Visit note: control cabinet builder, terminal rows

The customer wires small control cabinets in series and wants ready rows of push-in feed-through terminal blocks on a top-hat rail. Each block joins two wires, one from the duct on each side. Their fitters lose time on screw terminals and on retightening.

**Quantity and price:** 100,000 rows a year with 36 blocks each, so 3.6 million blocks. Works cost at most 0.40 euro a block.

**Fit**
- Rail to IEC 60715 TH 35-7.5, 250 mm long, supplied with the row. Plate screws are M5 on a 25 mm raster. End cover and end clamps share that length.
- Blocks must also fit rails 34.7 to 35.3 mm wide.
- Pitch 5.2 mm, set by the jumper combs. Each block takes four prongs, and each prong springs into a 1.3 x 1.6 mm opening in live metal.
- At most 56 mm between the ducts.
- Marker tags need a groove 9.8 mm wide with lips 9.1 mm apart, in the middle on top.
- The end cover has two 2 mm pegs, 44 mm apart and 19 mm above the rail's back.
- Row with rail at most 400 g; it hangs on a swing frame.

**Wires**
- 0.14 to 4 mm², rated 2.5 mm²; gauge A3 of IEC 60947-1 (2.8 mm, 2.4 mm over flats) must enter.
- Solid and ferruled wire goes in without a tool; a small screwdriver frees it. A careless 50 N push must do no harm.
- Stripped 8 to 10 mm; ferrule sleeves 8 or 10 mm.
- A 2.5 mm² wire holds against a 50 N pull.

**Electrical and environment**
- 800 V, 24 A, 8 kV impulse, 120 A/mm² for one second, at most 45 K rise.
- Clearance 8 mm and creepage 10 mm, to the rail and between poles.
- -40 to 105 °C, vibration, V-0 plastics.
- A damaged block must come off singly with a screwdriver.

# The design

## What 5.2 mm has to hold

The pitch is the hardest limit. An insulating wall, a 2.8 mm gauge and the clamp must fit side by side in 5.2 mm. I close each block on one side only; the next block's back closes the other. From the closed side the width goes to a 0.6 mm wall, 4.5 mm of metal and a 0.1 mm gap. Within the metal's width, a 3.0 mm wire throat lies beside a 0.9 mm side plate.

Above the metal the wire's entry takes the same 4.5 mm. At 4.2 mm, thicker insulation would stop early and need 12 mm stripped. A slit opens the entry towards the next block's back, where only 0.1 mm of skin would be left. Beside the pusher's barb the wall is down to 0.4 mm.

The load cases are:
- **Fault current:** 120 A/mm² x 2.5 mm² = 300 A for one second, so the bar needs at least 2.5 mm² everywhere.
- **Pull:** 50 N along the wire, taken through the clamp.
- **Release:** 50 N from a screwdriver at the end of travel.
- **Heat:** 105 °C for years, at which loaded plastic creeps.

## Choices at the limits

| Question | Taken | Alternative | Why it loses |
|---|---|---|---|
| Wire direction | Entries lean 20° outward | Straight up | The tag's head must then part the two halves: about 52 mm long, 11 mm more copper, and wires bend 90° to the duct |
| What backs the spring | A metal tab | The housing's wall | The wall creeps at 105 °C and contact force fades |
| Side plate | Folded from the bar | Separate steel frame | One more piece and joining step in 3.6 million blocks, against 0.40 euro |
| Rail catch | Moulded in the housing | Steel spring foot | Again one more piece; the price is high strain in the plastic |
| Release | Captive pusher | Screwdriver straight on the spring | Nothing limits the spring's bending under 50 N |

The lean also makes room for the tag. Its head is 9.8 + 2 x 0.9 = 11.6 mm wide. At 20° the halves stand 12.0 mm apart near the top; at 15° they would leave 9.2 mm. The block comes out 50.5 mm long.

## A clamp force that stays in metal

The current bar is a roof of 0.9 mm copper with upturned ends. Each wire is pressed against one end, on two ribs 0.15 mm high. The full section is 0.9 x 4.5 = 4.05 mm². Beside a jumper window it is 0.9 x 2.9 = 2.61 mm², and at the side plate's relief 0.9 x 2.85 = 2.56 mm².

With about 50 mm of length and a mean of 3 mm², resistance is 1.78e-5 x 50 / 3 = 0.30 milliohm. At 24 A that is 0.17 W in the bar.

The clamp spring is 0.3 mm stainless strip bent round a post. Its holding leg lies on a tab of the side plate, opposite the clamping edge. Force runs from spring to wire to bar and back through the tab, so creep of the housing cannot release it. From 2.5 mm² up the loop also leans on its post, with an estimated 0.6 to 1.7 N. A T at the leg's end hooks under the tab. If a 50 N pull all reaches the 1.4 mm wide heel, tension there is 50 / (1.4 x 0.3) = 119 MPa.

The clamping leg slopes 37° down towards the wire's end, so a pull draws its edge harder into the wire. The strip is 4.1 mm wide at the loop, where it bends most, and 2.8 mm at the leg, which must pass the side plate.

Bending is the price of this small loop. I estimate 1750 MPa at full stroke, so the strip is ordered extra hard, +C1900. At the same opening, 0.4 mm strip would see a third more, about 2300 MPa.

## Getting the wire out again

The pusher slides beside the funnel. After 2.4 mm its head lands on a step in the channel. The bearing face is about 1.43 x 3.76 = 5.4 mm², so 50 N gives an average of 9 MPa. I estimate 2.55 to 2.64 mm of opening over the ribs. Over the gauge's 2.4 mm that leaves as little as 0.15 mm for tolerances.

A barb under a ledge keeps the pusher in. One side of the head is relieved by 0.3 mm, so the pusher goes in tilted by 5.5° and nothing has to snap. The spring's loop then stops it from tilting back.

## Distance to the rail and to the next pole

The lowest copper is the outer bend of each wing, 19.0 mm above the rail's back. That leaves 11.5 mm to the rail's lip.

Neighbouring bars lie only 0.7 mm apart, with 0.6 mm of solid wall between them. The way round that wall runs from a spring's loop to the corner of the jumper well, across the deck and down again: 2.65 + 5.2 + 2.65 = 10.5 mm. The deck's height sets this figure.

## Holding on with plastic

A fixed hook goes under one lip, and a looped foot snaps under the other. The foot's outer leg is 0.6 mm thick and its inner leg at least 1.05 mm. Its catch is a wedge that draws the block down on the rail. A notch takes the screwdriver.

I estimate 2.8 % strain to free a 35 mm rail, and 4.0 % for the widest rail in the tightest moulding. PA6 bears about 3 to 4 % in a brief snap, so the housings are conditioned in moisture first. That still leaves no margin on the widest rail: the foot's inner leg has to become longer or thinner before release.

Hollows 2.1 mm deep from both sides leave a 1.0 mm web. Over about 475 mm² they save some 2.2 g a block, or 80 g a row. Filled in, the row would exceed 400 g.

## Pieces and how they are made

| Piece | Per row | Material | Process | What it asks of the shape |
|---|---|---|---|---|
| Housing | 36 | PA6 V0 | Injection moulding | 0.5° draft; funnel, channel and shafts of one half parallel, for one slanted slide |
| Current bar | 36 | Copper ETP, tinned | Progressive die | Reliefs at the folds, windows clear of the bends |
| Clamp spring | 72 | Stainless spring steel 301 | Stamped and formed on a multi-slide, stress relieved | Inside radii of at least four thicknesses |
| Pusher | 72 | PBT-GF30 V0 | Injection moulding | Barb and relief in the profile, so the mould opens across the width; one slide for the recess |
| Rail | 1 | Steel DC01, zinc plated | Punched, roll formed, cut | One section; nine slots 5.3 x 15 mm at 25 mm |
| End cover | 1 | PA6 V0 | Bought | A 2 mm plate over the first block's open side, with two 2 mm pegs 44 mm apart |

At these numbers dies and moulds pay for themselves, and one piece can do several jobs. The end cover is the only finished component bought for the row. End clamps, combs, tags and screws are accessories.

## Pushers from the top, metal from the open side

1. Push both springs behind the bar's side plates, each T under its tab.
2. Lay the housing open side up, tilt the pushers in and right them under their ledges.
3. Press bar and springs home together. The loops pass over the posts, and a barb on each bar end bites 0.2 mm into the housing.
4. Hook each block on the rail and swing it down.
5. Peg the end cover to the first block. The row starts 12 mm in from the rail's end, which gives the cover 2 mm and an end clamp 10 mm.

## Check against the brief

| Target | Verdict |
|---|---|
| Pitch 5.2 mm, length up to 56 mm | Met: 5.2 and 50.5 mm |
| 250 mm rail, M5 on 25 mm | Met: 36 blocks take 187.2 mm and leave 62.8 mm; the slots are 5.3 mm wide at 25 mm |
| Row up to 400 g | Met: 350 g with the end cover |
| Four prongs, tag, cover pegs | Met: windows and groove as given; the 1.95 mm holes grip the 2 mm pegs by 0.05 mm, and that fit is to be tested |
| Rails 34.7 to 35.3 mm | To be tested. On the narrowest the catch reaches 1.05 mm; swelling and tolerance may take 0.44 mm. The wedge keeps the foot bent on the rail, most on the widest, which is also 0.1 mm over the 35.2 mm seat; the foot's creep has to be worked out |
| Gauge A3 | Throat met, 3.1 x 3.0 mm; clamp opening to be tested |
| 0.14 to 4 mm² in without a tool | Not shown; the spring's resistance has to be worked out against the buckling of the finest wire |
| Stripped 8 to 10 mm | Missed for insulation over 4.5 mm, which stops early and needs 12 mm stripped; beside the 0.6 mm wall and 0.1 mm gap the pitch has no room for more. This stays open: the customer has to be asked whether 12 mm will do for such wire. Otherwise to be tested: at 8 mm a 2.5 mm² wire passes the edge by an estimated 0.8 mm |
| Ferrule sleeves 8 or 10 mm | Missed for 2.5 mm² with 8 mm: the collar, about 4.8 mm across, seats too high. 10 mm is needed. To sink deeper it must go oval, about 4.5 x 5.1 mm, and the bore is 0.6 mm too short for that. Whether the pusher's barb or the entry's outer wall gives way has to be worked out before release. Missed for 4 mm² too: its wider collar does not fit the 5 x 4.65 mm funnel, so I must ask whether sleeves without collars are possible there |
| 50 N pull | To be tested; it rests on the edge's bite |
| 50 N on the release | To be tested; 9 MPa average on the step |
| 300 A for one second | Bar no weaker than the wire, 2.56 mm²; contacts to be tested |
| 24 A, 45 K; 800 V, 8 kV | To be tested |
| Clearance 8 mm, creepage 10 mm | Met: 11.5 mm to the rail, 10.5 mm between poles |
| -40 to 105 °C, vibration | To be tested |
| V-0 plastics | Specified for both; the housing grade's certificate has to cover the 0.4 mm wall |
| Single replacement | Foot pries open; strain to be tested once the inner leg is changed. A block taken out bares the next one's metal, so the row must be dead first |
| 0.40 euro a block | Not costed; served by the folded side plate and moulded foot. Material, machine time and assembly have to be added up before release |

The model does not have the changes to entry and foot yet: its entry still stops the 2.5 mm² ferrule's collar too high, and the foot's inner leg still leaves no margin on the widest rail.

Still open:
- The spring works close to its yield and may take a set. The force then left has to be worked out; if it is too low, the loop must grow.
- The pusher returns unaided only while friction stays below about 0.4. If it sticks in tests, the spring's shelf must be flatter.

Trade-offs I accept:
- The hook's 1.3 mm slot refuses rails with 1.5 mm lips.
- The first block's bar is bare until the end cover is on, so the row must not be live without it. Each row therefore leaves the works with its cover fitted, at the price of one bought part.

design.py (build123d, millimetres) builds the pieces and their assembly, and ends with product, the parts list, where each made piece names the folder of its shop programs. Its other words: bodies: what moves as one, the first standing still; joins: how the copies of a body hold; joints: a tree, each at 0 in the pose drawn; flexible: thin and springy; stops: copies that meet at the end of a range; followers: pushed along until they touch; order: each copy with the way it comes from, and how far; show: about six seconds of the product at work; stands: false if it is held, hung or bolted down; mounted: what a wall, door or bench holds; limbs: a latch, tab or flap that bends as part of its piece; yearly: how many are made in a year; spec: the ratings, loads, sizes and flows of such a product; tools: tool points with their payload.

FILE: design.py
"""Push-in feed-through terminal blocks, 2.5 mm2, 800 V, 24 A, in a row on a top-hat rail."""
from math import cos, radians, sin

from build123d import *


PITCH = 5.2
BLOCKS = 36  # an end cover shuts the first block; in use end clamps hold the row

# Rail: IEC 60715 TH 35-7.5
RAIL_W, RAIL_TROUGH, RAIL_H, RAIL_T, RAIL_R = 35, 27, 7.5, 1, 0.8
RAIL_L = 250  # room for an end cover and two end clamps
SLOTS, SLOT_L, SLOT_W, SLOT_PITCH = 9, 15, 5.3, 25  # the floor is plain at both ends
RAIL_OUT = 12  # free rail before the first block, for the end cover and an end clamp
LIP = RAIL_H - RAIL_T

# A block's pieces lie open side up: x along the block, y above the rail's back, z from the closed side.
# Each half leans outward and is drawn in WING: u runs out along the current bar, v up along the wire.
HALF, HEIGHT, RIDGE, LEAN = 50.5 / 2, 43, 25.1, 20
COS, SIN, MID = cos(radians(LEAN)), sin(radians(LEAN)), PITCH / 2
WING, OPEN_SIDE = Pos(0, RIDGE) * Rot(0, 0, -LEAN), Plane.XY.offset(PITCH)

# Housing
WALL, RIM, DRAFT, CORING, PAD_D = 0.6, 0.9, 0.5, 2.1, 1.4
RECESS, CATCH, HOOK, HOOK_GAP = 35.2 / 2, 16, 15.7, 1.3  # foot for IEC 60715 TH 35, 34.7 to 35.3 over its lips
SOLE, FOOT_ROOT, HOLLOW_LOW, HOLLOW_HIGH = 1.5, 14.2, 8.6, 16.7  # y
FOOT_SWING = 14.5  # degrees that take the catch 0.3 clear of the rail's lip
TOP, DECK, LEDGE, CEILING, SLOT_TOP, CELLAR = 18.7, 13.7, 12.3, 9.1, 2.1, -4.1  # v; the deck sets the creepage between neighbouring springs
WELL_IN, WELL_OUT, WELL_LIP = 0.2, 8.1, 17.2  # the well that jumpers sink into
WELL_U = (WELL_IN + WELL_OUT) / 2
SHAFT_PITCH, SHAFT_L, SHAFT_NARROW = 4.4, 4, 3
SHAFT_US = (WELL_U - SHAFT_PITCH / 2, WELL_U + SHAFT_PITCH / 2)
SHAFT_SEAT = 7.2  # v where a jumper's body lands
FUNNEL_U, FUNNEL_L, FUNNEL_W, SLIT_W, SLIT_END = 17.1, 5, 4.65, 2.8, 10.1
FUNNEL_Z, FUNNEL_END = 2.85, 13.2  # room for a ferrule's collar
BORE_U, BORE_D, CONE_V, THROAT_V = 17.25, 4.5, 10.4, 9.6  # a cone stops the insulation of wire stripped 8 to 10
THROAT_U, THROAT_L, THROAT_W, THROAT_R = 16.75, 3.1, 3, 0.9  # for gauge A3 of IEC 60947-1, 2.8 across and 2.4 over its flats
CHANNEL_IN, CHANNEL_OUT = 10.1, 14
POST_U, POST_V, POST_D, POST_TOP = 11, 10.15, 1.65, 4.7
STAY_L, STAY_W, STAY_H = 3, 0.9, 3.3  # a rib that braces the post
GROOVE_V, GROOVE_L, GROOVE_W, GROOVE_DEEP = 7.5, 6.6, 0.9, 0.4
PEG_HOLE_AT, PEG_HOLE_D, PEG_BOSS_D = (22, 19), 1.95, 3.5
PIN_HOLE_AT, PIN_HOLE_D = (6.6, 17.9), 1
HOLE_DEEP = 3  # for the pegs of an end cover
DIMPLE_Y, DIMPLE_D, DIMPLE_DEEP = 11.5, 3.6, 0.15
MARKER_FLOOR, MARKER_STEP, MARKER_HALF, BEAD_GAP = 39.8, 41.5, 4.9, 1.2
GRIP_TOP, GRIP_PITCH, GRIP_HIGH = 24.8, 1.2, 0.35

# Current bar
BAR_T, BAR_W, BAR_R, RIDGE_R, CORNER_R = 0.9, 4.5, 0.75, 0.9, 0.45
BAR_FRONT, FOLD, RIDGE_U = WALL + BAR_W, BAR_R + BAR_T, RIDGE_R * SIN / COS
PLATE_BACK = BAR_FRONT - BAR_T
WIRE_Z = PLATE_BACK - THROAT_W / 2  # the middle of throat and spring
CONTACT_U, CONTACT_TOP, CONTACT_W = 18.4, 9, 3.5  # the upturned end that the wire is pressed on
RIB_VS, RIB_Z, RIB_L, RIB_W, RIB_H = (3.3, 7), WALL + CONTACT_W / 2, 1.9, 1.1, 0.15  # two embossed ribs carry the wire
BAR_END = CONTACT_U + BAR_T
TOOTH_TOP = CONTACT_TOP + 0.3
TOOTH = [(CONTACT_TOP, 3.8), (TOOTH_TOP, 3.7), (CONTACT_TOP, 2.6)]  # v, z of a barb that bites 0.2 into the housing
PLATE_IN, PLATE_OUT, PLATE_TOP = 9.5, 19, 8.8
RELIEF_IN, RELIEF_OUT = 8.8, 10.7
NOTCH_IN, NOTCH_OUT, NOTCH_V = 12.6, 14.6, 6.5  # its outer edge guides the pusher's nose
TAB_LOW, TAB_HIGH = 2.4, 6.1
TAB_END = 0.9  # the tab reaches across behind the spring
WINDOW_L, WINDOW_W = 1.3, 1.6  # one under each shaft; a jumper's split prong springs against its sides

# Clamp spring
SPRING_TEMPER = "extra hard, EN 10151 1.4310 +C1900, stress relieved after forming"
SPRING_T, SPRING_R, KNEE_R, LOOP_ANGLE, NECK_L = 0.3, 1.4, 1.2, 166, 2
LOOP_V = POST_V + 0.3  # the loop stands high on its post, so that the heel shares the bending
SHELF_L, SHELF_SLOPE, LEG_SLOPE = 1.7, 15, 37  # the shelf is flat enough to lift the pusher from the end of its stroke
LOOP_W, LEG_W, HEEL_W, TAPER_L = 4.1, 2.8, 1.4, 0.8  # widest where it bends most; the heel lies on the flat of the bar's tab
ANCHOR_W, ANCHOR_TOP, HEEL_TOP = 3.4, TAB_LOW - 0.1, TAB_HIGH + 0.2  # a T at the heel's end hooks under that tab
PRELOAD, SWING = 5, 24.5  # degrees that the leg stands wider when free, and that it can be opened
LOOP_R, BULGE_R, NECK_SLOPE = SPRING_R + SPRING_T, KNEE_R + SPRING_T, LOOP_ANGLE - 90
HEEL_U = POST_U - LOOP_R
NECK = Vector(POST_U, LOOP_V) + Vector(0, LOOP_R).rotate(Axis.Z, -NECK_SLOPE)
KNEE = NECK + Vector(NECK_L, KNEE_R).rotate(Axis.Z, -NECK_SLOPE) - Vector(0, KNEE_R).rotate(Axis.Z, -SHELF_SLOPE)
BULGE = KNEE + Vector(SHELF_L, -BULGE_R).rotate(Axis.Z, -SHELF_SLOPE) + Vector(0, BULGE_R).rotate(Axis.Z, -LEG_SLOPE)
LEG_L = (CONTACT_U - BULGE.X) / cos(radians(LEG_SLOPE))

# Pusher
PLAY, NOSE_R, FLANK_U, CROSS_W = 0.12, 0.4, 13.05, 0.7
BARB_U = NOTCH_OUT - PLAY
STROKE, HEAD_H = 2.4, 2.6  # the stroke opens the clamp 2.6 over the ribs and no further
HEAD_LAND, HEAD_RELIEF, ROCK = 1, 0.3, 5.5  # the head is relieved, so that the barb goes in tilted by ROCK and nothing bends
PUSHER_W = PITCH - 2 * WALL - 2 * PLAY
HEAD_U, HEAD_TOP = (CHANNEL_IN + CHANNEL_OUT) / 2, TOP + 0.2
NOSE_U = BARB_U - NOSE_R
NOSE_V = KNEE.Y + (NOSE_R - (NOSE_U - KNEE.X) * sin(radians(SHELF_SLOPE))) / cos(radians(SHELF_SLOPE))  # on the spring's shelf
BEVEL_V, BEVEL_L, BEVEL_DEEP = NOSE_V + 1.3, 1.8, 0.95  # the nose's sides lead the spring in, and pass behind the side plate

# End cover, bought: a plate with two pegs
COVER_T, COVER_LOW, PEG_D, PEG_L = 2, 10, 2, 2.5  # the pegs are pressed into their holes


def outline(*corners):
    """A face through corners (x, y) or (x, y, radius)."""
    with BuildSketch(mode=Mode.PRIVATE) as face:
        Polygon(*[c[:2] for c in corners], align=None)
        for x, y, radius in (c for c in corners if len(c) == 3):
            fillet(face.vertices().sort_by_distance((x, y, 0))[0], radius)
    return face.sketch


def drafted(sketch, depth, plane=OPEN_SIDE, rising=False):
    """The sketch's faces, extruded to a depth behind the plane (or rising from it) and narrowing by the mould's draft."""
    way = 1 if rising else -1
    prisms = [Solid.extrude(face, (0, 0, way * depth)) for face in sketch.faces()]
    return [plane * p.draft(p.faces() - p.faces().filter_by(Plane.XY), Plane.XY, way * DRAFT) for p in prisms]


def wing(*corners):
    """Corners in u and v, as x and y of the block's right half."""
    return [(u * COS + v * SIN, RIDGE - u * SIN + v * COS, *r) for u, v, *r in corners]


def left(corners):
    return [(-x, *rest) for x, *rest in reversed(corners)]


def both(*corners):
    return [*corners, *left(corners)]


def grip(ridges, hollow):
    """Ridges in a finger hollow of the right end face, from the bottom up."""
    steps = 2 * ridges + 2
    return [(HALF - 4 * hollow * i * (steps - i) / steps**2 + GRIP_HIGH * (i % 2 == 0 and 0 < i < steps),
             GRIP_TOP - (steps - i) * GRIP_PITCH / 2) for i in range(steps + 1)]


def level(v, z=MID):
    """The plane across the wire at height v; its sketches are in u and from z."""
    return Plane((0, v, z), x_dir=(1, 0, 0), z_dir=(0, 1, 0))


# The housing's outside: entry face, jumper well and marker groove; the looped foot with its tool notch and catch; the fixed hook
CROWN = [*wing(((HALF - TOP * SIN) / COS, TOP, 0.4), (WELL_OUT + 0.6, TOP), (WELL_OUT + 0.05, WELL_LIP),
               (WELL_OUT, DECK), (WELL_IN, DECK), (WELL_IN - 0.05, WELL_LIP)),
         (MARKER_HALF + RIM, HEIGHT, 0.3), (MARKER_HALF, HEIGHT), (MARKER_HALF - 0.35, HEIGHT - 0.5), (MARKER_HALF, HEIGHT - 1),
         (MARKER_HALF, MARKER_STEP), (2.9, MARKER_STEP, 0.3), (3.4, MARKER_FLOOR, 0.3)]
FOOT = [(-HALF, FOOT_ROOT, 1), (-20.85, FOOT_ROOT, 1.1), (-21.9, 8.4, 6), (-21.9, 3, 0.7), (-23.9, 3, 0.5), (-23.7, 5.3, 0.6),
        (-HALF, 5.3, 0.7), (-HALF, SOLE, 1), (-17.7, SOLE, 1), (-CATCH - 0.1, 4.3, 2),
        (-CATCH, LIP - 0.2, 0.2), (-RECESS, LIP + 0.12),  # a wedge, drawn into the lip: it pulls the block down on the rail
        (-RECESS, RAIL_H + 0.2, 3), (-15.4, FOOT_ROOT, 0.7), (-13.8, FOOT_ROOT, 0.7), (-15.5, RAIL_H, 0.3)]
FOOT_WINDOW = [(-20.2, FOOT_ROOT, 0.7), (-21.3, 8.4, 6), (-21.3, SOLE + 1, 1.2), (-18.3, SOLE + 1, 1.4),
               (-16.7, 4.9, 0.8), (-18.65, 5.8, 0.6), (-18.65, 8, 3), (-16.7, FOOT_ROOT, 1.1)]
FIXED_HOOK = [(RECESS, RAIL_H), (RECESS, RAIL_H - HOOK_GAP), (HOOK, RAIL_H - HOOK_GAP, 0.2), (HOOK, 4.6, 2),
              (17.6, SOLE, 1.8), (20.4, SOLE, 2), (HALF, 10.7, 1.5)]

# Half of the room for bar, spring and jumper prongs; the nose between the halves holds the ridge down when a jumper is pulled
CHAMBER = wing((0.3, BAR_T + 0.2), (0.3, SLOT_TOP), (HEEL_U - BAR_T - 0.1, SLOT_TOP), (HEEL_U - BAR_T - 0.1, TAB_HIGH + 0.2),
               (HEEL_U - 0.15, TAB_HIGH + 0.2), (HEEL_U - 0.25, LEDGE, 1.8), (NOTCH_OUT, LEDGE), (NOTCH_OUT, CEILING),
               (BAR_END + 0.1, CEILING), (BAR_END + 0.1, 0, 0.3), (8.2, 0), (8.2, CELLAR, 0.5), (4.8, CELLAR, 0.3), (4.8, 0), (3.7, 0),
               (3.7, CELLAR, 0.3), (1.8, CELLAR))
BARB_POCKET = wing((CONTACT_U - 0.1, CEILING - 1), (BAR_END + 0.1, CEILING - 1), (BAR_END + 0.1, THROAT_V), (CONTACT_U - 0.1, THROAT_V))
# A cheek on the back wall keeps strands under the spring's edge, and its inner side guides the pusher's nose
CHEEK = wing((NOTCH_OUT, CEILING + 0.2), (NOTCH_OUT, BAR_T + 0.15), (CONTACT_U - 0.1, BAR_T + 0.15, BAR_R), (CONTACT_U - 0.1, CEILING + 0.2))

# Cored hollows: beside the clamp, under it, under the marker groove, and between bar and rail
INSIDE = HALF - RIM
END_HOLLOW = [*wing((20.4, -0.3, 0.2)), (23.4, 17.8), (23.4, 21.5, 3), (INSIDE, GRIP_TOP), (INSIDE, 32.2, 0.35)]
LOW_HOLLOW = wing((9.3, -1.2, 0.3), (9.3, -4.2, 0.4), (17.6, -1.2, 0.4))
VEE_HOLLOW = [(0, 28.4, 0.45), *both((3.8, MARKER_FLOOR - RIM, 0.3))]
MAIN_HOLLOW = [*both((19.3, HOLLOW_HIGH, 2), *wing((16.6, -1.2, 0.3)), (14.4, 16.9, 1), (6.2, 16.9, 1), *wing((7.5, -5), (2.1, -5))),
               (-INSIDE, HOLLOW_HIGH, 0.7), (-INSIDE, FOOT_ROOT + 1, 0.7), (-12.5, FOOT_ROOT + 1, 1.2), (-14.2, HOLLOW_LOW, 0.3),
               (RECESS + 1, HOLLOW_LOW, 1), (RECESS + 1, 5.4, 0.8), (17, 5.3, 0.3), (18.3, SOLE + RIM, 0.9), (19.9, SOLE + RIM, 1),
               (INSIDE, 10.9, 1), (INSIDE, 12.8, 1), (23.2, HOLLOW_HIGH, 0.3)]
EJECTOR_PADS = [*both((24.2, 25.3)), (24.2, 11.6), (19.1, 2.6), (8.7, 8.7)]
TOWER_GROOVE = wing((8.8, 17.1, 0.2), (8.8, 12.3, 1), (8.3, 11), (8.6, 10.8), (9.6, 12.4, 0.5), (9.6, 17.1, 0.2))
VEE_REBATE = both((0.7, 29.2, 0.3), (4.2, 39, 0.3))

# The bar's side plate, from the outer end of its fold round to the top of its tab
FOLD_OUT, TAB_ROOT = CONTACT_U - BAR_R, HEEL_U + BAR_R
PLATE = [(FOLD_OUT, FOLD),  # a square relief between the two folds
         *[(u, v, CORNER_R) for u, v in ((PLATE_OUT, FOLD), (PLATE_OUT, PLATE_TOP), (NOTCH_OUT, PLATE_TOP), (NOTCH_OUT, NOTCH_V),
                                         (NOTCH_IN, NOTCH_V), (NOTCH_IN, PLATE_TOP), (PLATE_IN, PLATE_TOP))],
         (PLATE_IN, TAB_HIGH + 1), (TAB_ROOT, TAB_HIGH)]  # bend relief at the tab

# What is trimmed off each edge of the spring, across and along it: at the heel, and from the neck to the tip
LEG_REACH = 10
HEEL_TRIM = [(ANCHOR_W / 2, BAR_T), (LOOP_W, BAR_T), (LOOP_W, LOOP_V), (LOOP_W / 2, LOOP_V), (HEEL_W / 2, HEEL_TOP),
             (HEEL_W / 2, ANCHOR_TOP, 0.2), (ANCHOR_W / 2, ANCHOR_TOP)]
LEG_TRIM = [(LOOP_W / 2, 0), (LOOP_W, 0), (LOOP_W, LEG_REACH), (LEG_W / 2, LEG_REACH), (LEG_W / 2, TAPER_L, 1)]
# The bevel on a side of the pusher's nose, across and along it
BEVEL = [(PUSHER_W / 2, BEVEL_V), (PUSHER_W / 2 - BEVEL_DEEP, BEVEL_V - BEVEL_L), (PUSHER_W / 2, BEVEL_V - 2 * BEVEL_L)]


def entries():
    """The room of funnel, pusher channel and jumper shafts in one half, all open along v."""
    step, inside = HEAD_TOP - HEAD_H - STROKE, PITCH - 2 * WALL
    with BuildPart(mode=Mode.PRIVATE) as room:
        for u, v, z, long, wide in ((FUNNEL_U, TOP, FUNNEL_Z, FUNNEL_L, FUNNEL_W),
                                    (FUNNEL_U, FUNNEL_END, FUNNEL_Z, FUNNEL_L - 0.1, FUNNEL_W - 0.1),
                                    (BORE_U, LEDGE, FUNNEL_Z, BORE_D + 0.03, BORE_D + 0.03),
                                    (BORE_U, CONE_V, FUNNEL_Z, BORE_D, BORE_D),
                                    (THROAT_U, THROAT_V, WIRE_Z, THROAT_W - 0.1, THROAT_W - 0.1)):
            with BuildSketch(level(v, z)), Locations((u, 0)):
                Ellipse(long / 2, wide / 2)
        loft(ruled=True)
        with BuildSketch(mode=Mode.PRIVATE) as throat, Locations((THROAT_U, 0)):
            RectangleRounded(THROAT_L, THROAT_W, THROAT_R)
        add(drafted(throat.sketch, CONE_V - CEILING + 0.2, level(CONE_V + 0.1, WIRE_Z)))
        with BuildSketch(OPEN_SIDE), Locations((FUNNEL_U, 0)):
            add(outline(*both((SLIT_W / 2 - 0.08, SLIT_END, 0.5), (SLIT_W / 2, TOP))))
        extrude(amount=-1)
        with BuildSketch(mode=Mode.PRIVATE) as channel, Locations((HEAD_U, 0)):
            Rectangle(CHANNEL_OUT - CHANNEL_IN, inside)
        add(drafted(channel.sketch, TOP - LEDGE + 0.1, level(TOP)))
        with BuildSketch():  # the step that ends the pusher's stroke
            Polygon((CHANNEL_IN, LEDGE - 1), (HEAD_U - 0.05, LEDGE - 1), (HEAD_U - 0.1, step), (CHANNEL_IN, step), align=None)
        extrude(amount=PITCH, mode=Mode.SUBTRACT)
        for pitch, long, wide, end in ((SHAFT_L + WALL, SHAFT_L, SHAFT_NARROW, SHAFT_SEAT), (SHAFT_PITCH, SHAFT_NARROW, inside, SLOT_TOP - 0.1)):
            with BuildSketch(mode=Mode.PRIVATE) as shafts, Locations((WELL_U, 0)), GridLocations(pitch, 0, 2, 1):
                Rectangle(long, wide)
            add(drafted(shafts.sketch, TOP - end, level(TOP)))
    return WING * room.part


def make_housing():
    with BuildPart() as housing:
        add(drafted(outline(*grip(9, 1.1), *both(*CROWN), *left(grip(6, 0.9)), *FOOT, *FIXED_HOOK), PITCH))
        add(drafted(outline(*FOOT_WINDOW), PITCH), mode=Mode.SUBTRACT)
        with Locations((0, HEIGHT)):  # the marker groove's beads stop short of the closed side
            Box(2 * MARKER_HALF + 0.2, 2 * BEAD_GAP, 2 * BEAD_GAP, mode=Mode.SUBTRACT)

        with BuildSketch(mode=Mode.PRIVATE) as hollows:
            add([outline(*END_HOLLOW), outline(*LOW_HOLLOW)])
            with Locations(PEG_HOLE_AT):
                Circle(PEG_BOSS_D / 2, mode=Mode.SUBTRACT)
                Rectangle(PEG_BOSS_D, PEG_BOSS_D, align=(Align.MIN, Align.CENTER), mode=Mode.SUBTRACT)
            mirror(about=Plane.YZ)
            add([outline(*VEE_HOLLOW), outline(*MAIN_HOLLOW)])
            with Locations(EJECTOR_PADS):
                Circle(PAD_D / 2, mode=Mode.SUBTRACT)
        cores = drafted(hollows.sketch, CORING)
        add(cores, mode=Mode.SUBTRACT)
        add([c.mirror(Plane.XY.offset(MID)) for c in cores], mode=Mode.SUBTRACT)  # alike from the closed side

        add(drafted(outline(*both(*CHAMBER)), PITCH - WALL), mode=Mode.SUBTRACT)
        for pocket, cheek in ((BARB_POCKET, CHEEK), (left(BARB_POCKET), left(CHEEK))):
            add(drafted(outline(*pocket), PITCH - PLATE_BACK), mode=Mode.SUBTRACT)
            add(drafted(outline(*cheek), PLATE_BACK - THROAT_W - 0.05 - WALL, Plane.XY.offset(WALL), rising=True))
        with BuildSketch(mode=Mode.PRIVATE) as stays:
            with Locations(WING * Pos(POST_U, POST_V - STAY_L / 2)):
                RectangleRounded(STAY_W, STAY_L, 0.3)
            mirror(about=Plane.YZ)
        add(drafted(stays.sketch, STAY_H, Plane.XY.offset(WALL), rising=True))
        with Locations((0, 0, POST_TOP)), Locations(both(*wing((POST_U, POST_V)))):  # spring posts with a lead-in
            Cone(POST_D / 2 + 0.05, POST_D / 2, POST_TOP - WALL, align=(Align.CENTER, Align.CENTER, Align.MAX))
            Cone(POST_D / 2, POST_D / 2 - 0.1, 0.3, align=(Align.CENTER, Align.CENTER, Align.MIN))
        right = entries()
        add([right, right.mirror(Plane.YZ)], mode=Mode.SUBTRACT)

        with BuildSketch(OPEN_SIDE):  # shallow grooves in the open side
            with Locations(WING * Pos(WELL_U, GROOVE_V)):
                RectangleRounded(GROOVE_W, GROOVE_L, 0.3)
            add(outline(*TOWER_GROOVE))
            mirror(about=Plane.YZ)
            add(outline(*VEE_REBATE))
        extrude(amount=-GROOVE_DEEP, mode=Mode.SUBTRACT)
        for at, d in ((PEG_HOLE_AT, PEG_HOLE_D), (PIN_HOLE_AT, PIN_HOLE_D)):
            with Locations(both((*at, PITCH))):
                Hole(d / 2, HOLE_DEEP)
        with Locations((0, DIMPLE_Y, PITCH - CORING)):
            Hole(DIMPLE_D / 2, DIMPLE_DEEP)
    return housing.part


def make_current_bar():
    ridge = Vector(RIDGE_U, -RIDGE_R)
    with BuildPart() as half:
        with BuildSketch(Plane.XY.offset(WALL)):  # half the ridge, a wing and its upturned end
            with BuildLine():
                CenterArc(ridge, RIDGE_R, 90, LEAN)
                FilletPolyline((RIDGE_U, 0), (BAR_END, 0), (BAR_END, TOOTH_TOP), radius=FOLD)
                CenterArc(ridge, RIDGE_R + BAR_T, 90, LEAN)
                FilletPolyline((RIDGE_U, BAR_T), (CONTACT_U, BAR_T), (CONTACT_U, TOOTH_TOP), radius=BAR_R)
                Line((CONTACT_U, TOOTH_TOP), (BAR_END, TOOTH_TOP))
                PolarLine(ridge + Vector(-SIN, COS) * RIDGE_R, BAR_T, 90 + LEAN)
            make_face()
        extrude(amount=BAR_W)
        with BuildSketch(Plane.YZ.offset(RELIEF_IN)):  # room for the side plate, and the barb
            add(outline((-1, BAR_FRONT - FOLD), (FOLD, BAR_FRONT - FOLD), (FOLD + 1, WALL + CONTACT_W),
                        (CONTACT_TOP, WALL + CONTACT_W), *TOOTH, (CONTACT_TOP, 0), (LEDGE, 0), (LEDGE, PITCH), (-1, PITCH)))
        extrude(amount=BAR_END, mode=Mode.SUBTRACT)
        with BuildSketch(Plane.YZ.offset(RELIEF_OUT)), Locations((FOLD, BAR_FRONT - FOLD)):  # its fold
            Circle(FOLD)
            Circle(BAR_R, mode=Mode.SUBTRACT)
            Rectangle(FOLD, FOLD, align=(Align.MAX, Align.MIN), mode=Mode.INTERSECT)
        extrude(amount=FOLD_OUT - RELIEF_OUT)
        with BuildSketch(Plane.XY.offset(BAR_FRONT)):
            add(outline(*PLATE, (TAB_ROOT, TAB_LOW), (RELIEF_OUT, TAB_LOW, CORNER_R), (RELIEF_OUT, FOLD)))
        extrude(amount=-BAR_T)
        with BuildSketch(Plane.XZ.offset(-TAB_HIGH)):  # the tab backs the spring, so that the clamping force stays in metal
            add(outline((RELIEF_OUT, BAR_FRONT), (HEEL_U - BAR_T, BAR_FRONT, FOLD), (HEEL_U - BAR_T, TAB_END),
                        (HEEL_U, TAB_END), (HEEL_U, PLATE_BACK, BAR_R), (RELIEF_OUT, PLATE_BACK)))
        extrude(amount=TAB_HIGH - TAB_LOW)
        with BuildSketch(level(BAR_T)), Locations(*[(u, 0) for u in SHAFT_US]):
            RectangleRounded(WINDOW_L, WINDOW_W, CORNER_R)
        extrude(amount=-BAR_T, mode=Mode.SUBTRACT)
        for u, mode in ((CONTACT_U, Mode.ADD), (BAR_END, Mode.SUBTRACT)):  # ribs, and their hollows behind
            with BuildSketch(Plane.YZ.offset(u)), Locations(*[(v, RIB_Z) for v in RIB_VS]):
                RectangleRounded(RIB_W + 2 * RIB_H, RIB_L + 2 * RIB_H, CORNER_R)
            extrude(amount=-RIB_H, taper=45, mode=mode)
    with BuildPart() as bar:
        add(WING * half.part)
        mirror(about=Plane.YZ)
    return bar.part


def make_clamp_spring():
    with BuildPart() as spring:
        with BuildSketch():
            with BuildLine():  # holding leg, loop, neck, knee, shelf, bulge and clamping leg
                heel = Line((HEEL_U, BAR_T), (HEEL_U, LOOP_V))
                loop = JernArc(heel @ 1, heel % 1, LOOP_R, -LOOP_ANGLE)
                neck = PolarLine(NECK, NECK_L, -NECK_SLOPE)
                JernArc(neck @ 1, neck % 1, KNEE_R, NECK_SLOPE - SHELF_SLOPE)
                shelf = PolarLine(KNEE, SHELF_L, -SHELF_SLOPE)
                JernArc(shelf @ 1, shelf % 1, BULGE_R, SHELF_SLOPE - LEG_SLOPE)
                PolarLine(BULGE, LEG_L, -LEG_SLOPE)
                offset(amount=SPRING_T, side=Side.RIGHT)
            make_face()
        extrude(amount=LOOP_W / 2, both=True)
        with BuildSketch(Plane.ZY.offset(-HEEL_U)):  # the heel's edges
            add(outline(*HEEL_TRIM))
            mirror(about=Plane.YZ)
        extrude(amount=1, both=True, mode=Mode.SUBTRACT)
        with BuildSketch(Plane((POST_U, LOOP_V), x_dir=(0, 0, 1), z_dir=NECK - (POST_U, LOOP_V))):  # the leg's edges
            add(outline(*LEG_TRIM))
            mirror(about=Plane.YZ)
        extrude(amount=LEG_REACH, mode=Mode.SUBTRACT)
    return spring.part


def make_pusher():
    inner, outer, under, barb = CHANNEL_IN + PLAY, CHANNEL_OUT - PLAY, HEAD_TOP - HEAD_H, LEDGE - 0.05
    with BuildPart() as pusher:
        with BuildSketch(mode=Mode.PRIVATE) as profile:
            with BuildLine():  # barb, head, stem and nose; once fitted, the spring's loop keeps the barb under its ledge
                side = Polyline((BARB_U, NOSE_V), (BARB_U, barb), (outer, barb), (outer, HEAD_TOP), (inner, HEAD_TOP),
                                (inner, HEAD_TOP - HEAD_LAND), (inner + HEAD_RELIEF, under), (HEAD_U + 0.3, under),
                                (FLANK_U, LEDGE), (NOSE_U - NOSE_R, NOSE_V))
                ThreePointArc(side @ 1, (NOSE_U, NOSE_V - NOSE_R), side @ 0)
            make_face()
        add(drafted(profile.sketch, PUSHER_W, Plane.XY.offset(PUSHER_W / 2)))
        with BuildSketch(Plane.ZY):
            add([outline(*BEVEL), outline(*left(BEVEL))])
        extrude(amount=-BAR_END, mode=Mode.SUBTRACT)
        with Locations(Pos(HEAD_U, HEAD_TOP) * Rot(90, 0, 0)):  # crossed recess for a screwdriver
            Cone(1.3, 0.4, 0.8, align=(Align.CENTER, Align.CENTER, Align.MIN), mode=Mode.SUBTRACT)
            Box(PITCH, CROSS_W, CROSS_W, rotation=(45, 0, 0), mode=Mode.SUBTRACT)
            Box(CROSS_W, PITCH, CROSS_W, rotation=(0, 45, 0), mode=Mode.SUBTRACT)
    return pusher.part


def make_rail():
    wall, outer_r = RAIL_TROUGH / 2, RAIL_R + RAIL_T
    with BuildPart() as rail:
        with BuildSketch(Plane.YZ):
            add(outline(*both((wall, 0, outer_r), (wall, LIP, RAIL_R), (RAIL_W / 2, LIP), (RAIL_W / 2, RAIL_H),
                              (wall - RAIL_T, RAIL_H, outer_r), (wall - RAIL_T, RAIL_T, RAIL_R))))
        extrude(amount=RAIL_L)
        with BuildSketch(), Locations((RAIL_L / 2, 0)), GridLocations(SLOT_PITCH, 0, SLOTS, 1):
            SlotOverall(SLOT_L, SLOT_W)
        extrude(amount=RAIL_T, mode=Mode.SUBTRACT)
    return rail.part


def make_end_cover():
    with BuildPart() as cover:
        with BuildSketch(OPEN_SIDE):  # it stays below the marker groove
            add(outline(*both((HALF, COVER_LOW, 1), *CROWN[:2])))
        extrude(amount=COVER_T)
        with BuildSketch(OPEN_SIDE), Locations(both(PEG_HOLE_AT)):
            Circle(PEG_D / 2)
        extrude(amount=-PEG_L)
    return cover.part


SEATS = {b: Pos(0, b * PITCH, 0) * Rot(90, 0, 0) for b in range(1, BLOCKS + 1)}


def clamps(z):
    """The places of each block's right and left clamp, z from its closed side."""
    return [seat * Pos(0, 0, z) * Rot(0, turn, 0) * WING for seat in SEATS.values() for turn in (0, 180)]


if __name__ == "__main__":
    rail, housing, bar, spring, pusher = make_rail(), make_housing(), make_current_bar(), make_clamp_spring(), make_pusher()
    cover = make_end_cover()
    assembly = Compound(children=[
        Location((0, -RAIL_OUT, 0), (0, 0, 90)) * rail,  # Rail-1
        *[seat * housing for seat in SEATS.values()],  # Housing
        *[seat * bar for seat in SEATS.values()],  # Current bar
        *[place * spring for place in clamps(WIRE_Z)],  # Clamp spring
        *[place * pusher for place in clamps(MID)],  # Pusher
        SEATS[1] * cover,  # End cover-1
    ])

CLAMPS = [(c, (c + 1) // 2, place) for c, place in enumerate(clamps(MID), 1)]  # number, block, place
FOOT_HINGE, SOLE_MIDDLE = FOOT_ROOT - 0.7, -19.6
# The foot's two legs, each with its half of the sole: name, x from, x of its root, x to, and swing
FOOT_LEGS = [("foot", SOLE_MIDDLE, -16.4, -15.5, FOOT_SWING), ("outer foot", -HALF - 1, -20.6, SOLE_MIDDLE, FOOT_SWING + 1)]


def block_steps(b):
    """Springs squeezed into the bar, pushers tilted into the housing, then the bar; the block is hooked on the rail and swung down."""
    ends = [(c, place) for c, block, place in CLAMPS if block == b]
    return [
        {"group": f"metal set {b}", "steps": [
            {"put": [f"Current bar-{b}"]},
            {"put": [f"Clamp spring-{c}" for c, _ in ends], "from": [0, 1, 0], "travel": 8}]},
        {"group": f"block {b}", "steps": [
            {"put": [f"Housing-{b}"]},
            *[{"put": [f"Pusher-{c}"], "path": [list((place * Rot(0, 0, -ROCK)).y_axis.direction * 14)],
               "turn": {"at": list((place * Pos(HEAD_U, TOP)).position), "axis": list(-place.z_axis.direction), "angle": ROCK}} for c, place in ends],
            {"put": [f"@metal set {b}"], "from": [0, -1, 0], "travel": 8}]},
        {"put": [f"@block {b}"], "turn": {"at": [RAIL_W / 2, 0, RAIL_H], "axis": [0, 1, 0], "angle": 12}, "path": [[3, 0, 0], [0, 0, 50]]}]


product = {
    "name": "Push-in feed-through terminal blocks on a DIN rail",
    "yearly": 100000,  # rows, that is 3.6 million blocks
    "pieces": {
        "Rail": {"folder": "rail", "material": "steel DC01", "finish": "zinc steel"},
        "Housing": {"folder": "housing", "material": "PA6 V0", "finish": "#b4b5b0 plastic"},
        "Current bar": {"folder": "current_bar", "material": "copper ETP", "finish": "tin"},
        "Clamp spring": {"folder": "clamp_spring", "material": "stainless spring steel 301", "finish": "stainless steel", "flexible": True},
        "Pusher": {"folder": "pusher", "material": "PBT-GF30 V0", "finish": "#fa8220 plastic"},
        "End cover": {"folder": "end_cover", "material": "PA6 V0", "finish": "#b4b5b0 plastic"},
    },
    "bodies": {"row": ["Rail-1"], **{f"pusher {c}": [f"Pusher-{c}"] for c, _, _ in CLAMPS}},
    "joins": [*[[f"Housing-{b}", "Rail-1", "snap"] for b in SEATS],
              *[[f"Current bar-{b}", f"Housing-{b}", "press"] for b in SEATS],  # by its two barbs
              ["End cover-1", "Housing-1", "press"]],  # by its two pegs
    "joints": [{"name": f"push {c}", "type": "slide", "on": "row", "moves": f"pusher {c}", "range": [0, STROKE],
                "at": list((place * Pos(HEAD_U, TOP)).position), "axis": list(-place.y_axis.direction)} for c, _, place in CLAMPS],
    "stops": [{"joint": f"push {c}", "at": at, "between": [f"Pusher-{c}", f"Housing-{b}"]} for c, b, _ in CLAMPS for at in (0, STROKE)],
    "limbs": [*[{"name": f"leg {c}", "of": f"Clamp spring-{c}", "box": [[POST_U, 0, -MID], [BAR_END, LEDGE, MID]], "range": [0, SWING],
                 "at": list((place * Pos(POST_U, LOOP_V + SPRING_R)).position), "axis": list(-place.z_axis.direction)} for c, _, place in CLAMPS],
              *[{"name": f"{name} {b}", "of": f"Housing-{b}", "box": [[x0, 0, -1], [x1, FOOT_HINGE, PITCH + 1]], "range": [0, swing],
                 "at": [root, b * PITCH - MID, FOOT_HINGE], "axis": [0, 1, 0]} for name, x0, root, x1, swing in FOOT_LEGS for b in SEATS]],
    "followers": [*[{"joint": f"leg {c}", "between": [f"leg {c}", f"Pusher-{c}"], "toward": -1} for c, _, _ in CLAMPS],
                  *[{"joint": f"outer foot {b}", "between": [f"outer foot {b}", f"foot {b}"], "toward": -1} for b in SEATS]],
    "order": [{"put": ["Rail-1"]}, *[step for b in reversed(SEATS) for step in block_steps(b)],
              {"put": ["End cover-1"], "from": [0, -1, 0], "travel": 8}],
    "show": [{"move": {"push 1": STROKE}, "seconds": 1}, {"move": {"push 1": 0}, "seconds": 0.5},
             {"move": {"push 2": STROKE}, "seconds": 1}, {"move": {"push 2": 0}, "seconds": 0.5},
             *[{"move": {f"push {c}": to for c, _, _ in CLAMPS[:12]}, "seconds": 0.8} for to in (STROKE, 0)],
             {"move": {"foot 1": FOOT_SWING}, "seconds": 1}, {"move": {"foot 1": 0}, "seconds": 0.4}],
    "stands": False,
    "mounted": ["Rail-1"],  # the cabinet's screws hold and earth it through the slots
    "spec": {"mates": [["Housing-1", "DIN foot"], ["Rail-1", "DIN rail"]], "size": [2 * HALF, RAIL_L, HEIGHT], "grams": 350,
             # a freed block swings about its fixed hook before it lifts
             "swap": {"pull": [0, 0, 1], "grip": "Housing-1", "release": "foot 1", "live": False, "tools": True},
             "work": [{"drive": "push 1", "by": "hand", "out": "leg 1", "travel": 22}],  # degrees that pass gauge A3
             "loads": [{"joint": "push 1", "newtons": 50}],
             "volts": 800, "amps": 24, "hz": 50, "ka": 0.3, "bil_kv": 8, "cooling": "AN", "celsius": [-40, 105],
             "watts_lost": 0.77 * BLOCKS},  # at most, with 24 A in every block
}
